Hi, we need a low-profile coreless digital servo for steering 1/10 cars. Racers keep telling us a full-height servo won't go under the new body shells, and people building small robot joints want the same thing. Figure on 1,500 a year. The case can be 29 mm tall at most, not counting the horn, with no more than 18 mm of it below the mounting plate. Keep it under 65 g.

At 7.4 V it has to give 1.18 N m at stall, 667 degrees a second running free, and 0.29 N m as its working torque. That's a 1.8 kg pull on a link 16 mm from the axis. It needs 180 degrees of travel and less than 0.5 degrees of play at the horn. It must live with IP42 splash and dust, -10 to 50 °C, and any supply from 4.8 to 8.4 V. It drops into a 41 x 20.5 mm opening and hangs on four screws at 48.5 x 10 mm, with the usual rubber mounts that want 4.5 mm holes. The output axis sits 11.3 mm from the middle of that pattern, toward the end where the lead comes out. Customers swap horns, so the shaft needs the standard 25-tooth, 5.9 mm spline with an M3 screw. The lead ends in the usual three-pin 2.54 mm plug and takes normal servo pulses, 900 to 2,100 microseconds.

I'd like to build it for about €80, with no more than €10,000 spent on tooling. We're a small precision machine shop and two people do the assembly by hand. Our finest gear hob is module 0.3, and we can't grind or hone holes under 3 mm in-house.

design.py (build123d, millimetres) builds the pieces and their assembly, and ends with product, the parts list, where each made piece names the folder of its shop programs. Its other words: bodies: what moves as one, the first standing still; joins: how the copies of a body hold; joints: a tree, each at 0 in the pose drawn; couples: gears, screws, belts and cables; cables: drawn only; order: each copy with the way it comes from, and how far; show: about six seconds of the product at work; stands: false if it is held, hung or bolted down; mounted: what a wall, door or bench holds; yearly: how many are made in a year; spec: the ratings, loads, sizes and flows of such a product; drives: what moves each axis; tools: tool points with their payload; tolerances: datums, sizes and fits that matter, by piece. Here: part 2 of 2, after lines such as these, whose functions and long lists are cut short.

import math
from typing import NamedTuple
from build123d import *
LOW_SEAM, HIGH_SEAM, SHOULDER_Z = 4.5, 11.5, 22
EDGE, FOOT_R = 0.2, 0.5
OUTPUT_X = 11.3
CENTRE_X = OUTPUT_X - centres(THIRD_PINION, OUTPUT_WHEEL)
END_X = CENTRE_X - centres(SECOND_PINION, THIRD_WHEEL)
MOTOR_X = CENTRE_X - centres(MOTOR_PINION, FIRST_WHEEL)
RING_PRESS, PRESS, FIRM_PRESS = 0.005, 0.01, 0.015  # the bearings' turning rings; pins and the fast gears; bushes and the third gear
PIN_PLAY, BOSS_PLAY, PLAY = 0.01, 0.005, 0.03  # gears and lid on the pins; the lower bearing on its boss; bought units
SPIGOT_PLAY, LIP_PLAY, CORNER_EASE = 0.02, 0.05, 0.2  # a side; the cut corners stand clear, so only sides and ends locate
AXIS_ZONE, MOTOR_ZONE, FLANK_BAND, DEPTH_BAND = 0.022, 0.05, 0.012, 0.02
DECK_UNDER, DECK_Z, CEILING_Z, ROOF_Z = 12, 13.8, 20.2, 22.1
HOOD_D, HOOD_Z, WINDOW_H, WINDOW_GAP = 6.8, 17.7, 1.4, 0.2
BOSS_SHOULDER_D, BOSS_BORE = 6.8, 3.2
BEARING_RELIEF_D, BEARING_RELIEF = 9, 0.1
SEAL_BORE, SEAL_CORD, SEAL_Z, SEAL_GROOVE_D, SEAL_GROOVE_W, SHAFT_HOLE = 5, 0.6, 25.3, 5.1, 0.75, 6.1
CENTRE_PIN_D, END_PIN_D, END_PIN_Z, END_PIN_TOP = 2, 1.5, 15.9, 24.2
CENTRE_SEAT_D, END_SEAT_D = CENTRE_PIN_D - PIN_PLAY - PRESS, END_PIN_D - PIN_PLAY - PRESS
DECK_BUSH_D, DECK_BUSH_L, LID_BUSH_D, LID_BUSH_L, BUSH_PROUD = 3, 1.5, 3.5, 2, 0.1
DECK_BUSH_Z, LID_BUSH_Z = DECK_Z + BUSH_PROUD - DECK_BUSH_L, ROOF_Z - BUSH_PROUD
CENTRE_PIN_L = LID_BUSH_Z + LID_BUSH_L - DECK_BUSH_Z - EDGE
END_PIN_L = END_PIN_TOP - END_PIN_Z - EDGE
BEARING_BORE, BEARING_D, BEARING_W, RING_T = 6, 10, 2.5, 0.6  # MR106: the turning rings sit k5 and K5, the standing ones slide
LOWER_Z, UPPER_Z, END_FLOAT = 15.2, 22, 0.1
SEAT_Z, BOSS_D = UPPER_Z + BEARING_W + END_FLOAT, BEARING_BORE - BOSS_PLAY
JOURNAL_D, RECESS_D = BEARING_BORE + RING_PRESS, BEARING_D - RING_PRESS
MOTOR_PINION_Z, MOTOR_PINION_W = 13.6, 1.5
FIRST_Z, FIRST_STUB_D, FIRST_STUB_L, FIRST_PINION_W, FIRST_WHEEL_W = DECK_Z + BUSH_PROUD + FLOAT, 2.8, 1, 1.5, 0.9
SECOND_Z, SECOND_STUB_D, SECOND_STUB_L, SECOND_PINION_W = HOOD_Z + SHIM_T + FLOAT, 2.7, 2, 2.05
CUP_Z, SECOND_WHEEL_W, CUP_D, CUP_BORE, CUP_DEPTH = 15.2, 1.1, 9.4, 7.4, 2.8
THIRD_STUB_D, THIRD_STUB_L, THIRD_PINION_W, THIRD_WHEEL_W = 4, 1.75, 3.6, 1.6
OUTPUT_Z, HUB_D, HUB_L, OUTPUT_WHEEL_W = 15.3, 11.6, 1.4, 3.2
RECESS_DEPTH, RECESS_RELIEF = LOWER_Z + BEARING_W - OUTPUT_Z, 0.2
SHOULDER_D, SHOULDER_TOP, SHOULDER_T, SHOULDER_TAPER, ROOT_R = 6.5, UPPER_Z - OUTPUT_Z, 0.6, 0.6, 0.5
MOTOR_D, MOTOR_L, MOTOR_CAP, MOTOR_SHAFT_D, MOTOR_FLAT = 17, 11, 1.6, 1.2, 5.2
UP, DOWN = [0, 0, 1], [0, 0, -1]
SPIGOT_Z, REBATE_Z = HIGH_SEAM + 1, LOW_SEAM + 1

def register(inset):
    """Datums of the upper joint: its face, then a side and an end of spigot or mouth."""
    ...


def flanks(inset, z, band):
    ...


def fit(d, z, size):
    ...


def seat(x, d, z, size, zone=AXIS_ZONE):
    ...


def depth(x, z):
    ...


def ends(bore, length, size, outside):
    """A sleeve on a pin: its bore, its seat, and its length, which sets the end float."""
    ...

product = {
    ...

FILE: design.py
    "order": [
        {"put": ["Middle case-1"]},
        {"put": ["Deck bush-1"], "from": UP, "travel": 10},
        {"group": "first gear", "steps": [{"put": ["First pinion-1"]}, {"put": ["First wheel-1"], "from": DOWN, "travel": 5}]},
        {"put": ["@first gear"], "from": [0, 1, 0], "travel": 25},
        {"put": ["Centre pin-1"], "from": UP, "travel": 15},
        {"put": ["End pin-1"], "from": UP, "travel": 10},  # pressed while an anvil can still stand under the hood
        {"group": "motor", "steps": [{"put": ["Motor can-1", "Motor rotor-1"]}, {"put": ["Motor pinion-1"], "from": UP, "travel": 5}]},
        {"put": ["@motor"], "from": DOWN, "travel": 20},
        {"put": ["Deck screw-1", "Deck screw-2"], "from": UP, "travel": 15},
        {"put": ["Potentiometer body-1", "Potentiometer shaft-1"], "from": DOWN, "travel": 20},
        {"put": ["Deck screw-3", "Deck screw-4"], "from": UP, "travel": 15},
        {"put": ["Control board-1"], "from": DOWN, "travel": 10},  # with the lead on it; legs and motor wires are soldered on its open underside
        {"put": ["End shim-1"], "from": UP, "travel": 10},
        {"group": "second gear", "steps": [{"put": ["Second wheel-1"]}, {"put": ["Second pinion-1"], "from": UP, "travel": 5}]},
        {"put": ["@second gear"], "from": UP, "travel": 15},
        {"put": ["End shim-2", "Centre shim-1"], "from": UP, "travel": 10},
        {"group": "output", "steps": [
            {"put": ["Output gear-1"]},
            {"put": ["Stop pin-1"], "from": UP, "travel": 15},
            {"put": ["Sensor coupler-1"], "from": DOWN, "travel": 8},
            {"put": ["Lower bearing inner ring-1", "Lower bearing outer ring-1"], "from": DOWN, "travel": 5}]},
        {"put": ["@output"], "from": UP, "travel": 15},  # the blade is first set to mid travel by its wiper; the gear, in no mesh yet, turns to meet it
        {"group": "third gear", "steps": [{"put": ["Third pinion-1"]}, {"put": ["Third wheel-1"], "from": UP, "travel": 5}]},
        {"put": ["@third gear"], "from": UP, "travel": 20},
        {"put": ["Upper bearing inner ring-1", "Upper bearing outer ring-1"], "from": UP, "travel": 15},
        {"put": ["Shaft O-ring-1"], "from": UP, "travel": 10},  # stretched over the spline on a sleeve; greased, as are the teeth and pins
        {"group": "lid", "steps": [{"put": ["Top case-1"]}, {"put": ["Pin bush-1"], "from": DOWN, "travel": 15}]},
        {"put": ["@lid"], "from": UP, "travel": 25},
        {"group": "tray", "steps": [{"put": ["Bottom cover-1"]}, {"put": ["Insulator-1"], "from": UP, "travel": 8}, {"put": ["Grommet-1"], "from": UP, "travel": 8}]},
        {"put": ["@tray"], "from": DOWN, "travel": 10},  # the grommet is on the lead by then, and slides into its notch as the tray closes
        {"put": [f"Case screw-{n}" for n in (1, 2, 3, 4)], "from": DOWN, "travel": 20},
        {"put": ["Horn-1"], "from": UP, "travel": 8},
        {"put": ["Plug-1"], "from": [0, 1, 0], "travel": 10},  # it comes crimped to the lead
    ],
    "tolerances": {  # each case has its register and its seats of output, centre and end axis from one set-up; only the motor's bore is from the other side
        "Middle case": {"general": "ISO 2768-fH", "datums": register(SPIGOT_PLAY), "features": [
            *flanks(SPIGOT_PLAY, SPIGOT_Z, FLANK_BAND), *flanks(0, REBATE_Z, DEPTH_BAND),
            seat(OUTPUT_X, BOSS_D, LOWER_Z + 1, [-2 * BOSS_PLAY, BOSS_PLAY]), seat(CENTRE_X, DECK_BUSH_D, DECK_BUSH_Z + 0.5, "JS7"), seat(END_X, END_SEAT_D, END_PIN_Z + 1, "JS7"),
            seat(MOTOR_X, MOTOR_D, DECK_UNDER - 2, "H7", MOTOR_ZONE),
            depth(OUTPUT_X + (BOSS_D + BOSS_SHOULDER_D) / 4, LOWER_Z), depth(CENTRE_X, DECK_BUSH_Z), depth(END_X + END_PIN_D, HOOD_Z)]},
        "Top case": {"general": "ISO 2768-fH", "datums": register(0), "features": [
            *flanks(0, SPIGOT_Z, FLANK_BAND),
            seat(OUTPUT_X, BEARING_D, UPPER_Z + 1, "H6"), seat(CENTRE_X, LID_BUSH_D, LID_BUSH_Z + 1, "JS7"), seat(END_X, END_PIN_D, ROOF_Z + 1, "H7"),
            seat(OUTPUT_X, SHAFT_HOLE, SEAL_Z, "H8"),
            depth(OUTPUT_X + (BEARING_D + BEARING_RELIEF_D) / 4, SEAT_Z), depth(CENTRE_X, LID_BUSH_Z + LID_BUSH_L), depth(END_X + END_PIN_D, ROOF_Z)]},
        "Bottom cover": {"general": "ISO 2768-fH", "features": flanks(LIP_PLAY, LOW_SEAM + EDGE, DEPTH_BAND)[1:]},
        "Output gear": {"datums": [[0, (BEARING_D + BEARING_RELIEF_D) / 4, RECESS_DEPTH]], "features": [
            fit(JOURNAL_D, SHOULDER_TOP + 1, "h5"), fit(RECESS_D, RECESS_DEPTH / 2, "H5"), fit(SEAL_GROOVE_D, SEAL_Z - OUTPUT_Z, "h9"),
            depth((BEARING_BORE + SHOULDER_D) / 4, SHOULDER_TOP)]},
        "First pinion": ends(CENTRE_PIN_D, FIRST_STUB_L + FIRST_PINION_W, "H5", fit(FIRST_STUB_D + PRESS, FIRST_STUB_L / 2, "js5")),  # the three bores as honed
        "Second pinion": ends(END_PIN_D, SECOND_STUB_L + SECOND_PINION_W, "H5", fit(SECOND_STUB_D + PRESS, SECOND_STUB_L / 2, "js5")),
        "Third pinion": ends(CENTRE_PIN_D, THIRD_PINION_W + THIRD_STUB_L, "H5", fit(THIRD_STUB_D + FIRM_PRESS, THIRD_PINION_W + THIRD_STUB_L / 2, "js5")),
        "Deck bush": ends(CENTRE_SEAT_D, DECK_BUSH_L, "JS6", fit(DECK_BUSH_D + FIRM_PRESS, DECK_BUSH_L / 2, "js7")),
        "Pin bush": ends(CENTRE_PIN_D, LID_BUSH_L, "H6", fit(LID_BUSH_D + FIRM_PRESS, LID_BUSH_L / 2, "js7")),
        "Motor pinion": {"features": [fit(MOTOR_SHAFT_D - PRESS, MOTOR_PINION_W / 2, "JS6")]},
        "First wheel": {"features": [fit(FIRST_STUB_D, FIRST_WHEEL_W / 2, "JS6")]},
        "Second wheel": {"features": [fit(SECOND_STUB_D, CUP_DEPTH + 1, "JS6")]},
        "Third wheel": {"features": [fit(THIRD_STUB_D, THIRD_WHEEL_W / 2, "JS5")]},
        "Centre pin": {"features": [fit(CENTRE_PIN_D - PIN_PLAY, CENTRE_PIN_L / 2, "js5")]},
        "End pin": {"features": [fit(END_PIN_D - PIN_PLAY, END_PIN_L / 2, "js5")]},
    },
    "show": [
        {"move": {"output": 60}, "seconds": 0.8},
        {"move": {"output": -60}, "seconds": 1.2},
        {"move": {"output": 90}, "seconds": 1.4},
        {"move": {"output": -90}, "seconds": 1.6},
        {"move": {"output": 0}, "seconds": 1},
    ],
    "stands": False,
    "mounted": ["Top case-1"],
    "spec": {"grams": 55.5, "volts": 7.4, "watts": 24, "ip": 42, "celsius": [-10, 50], "use": "vehicle",  # watts: taken in at stall
             "loads": [{"joint": "output", "newton_metres": 1.18}]},
}
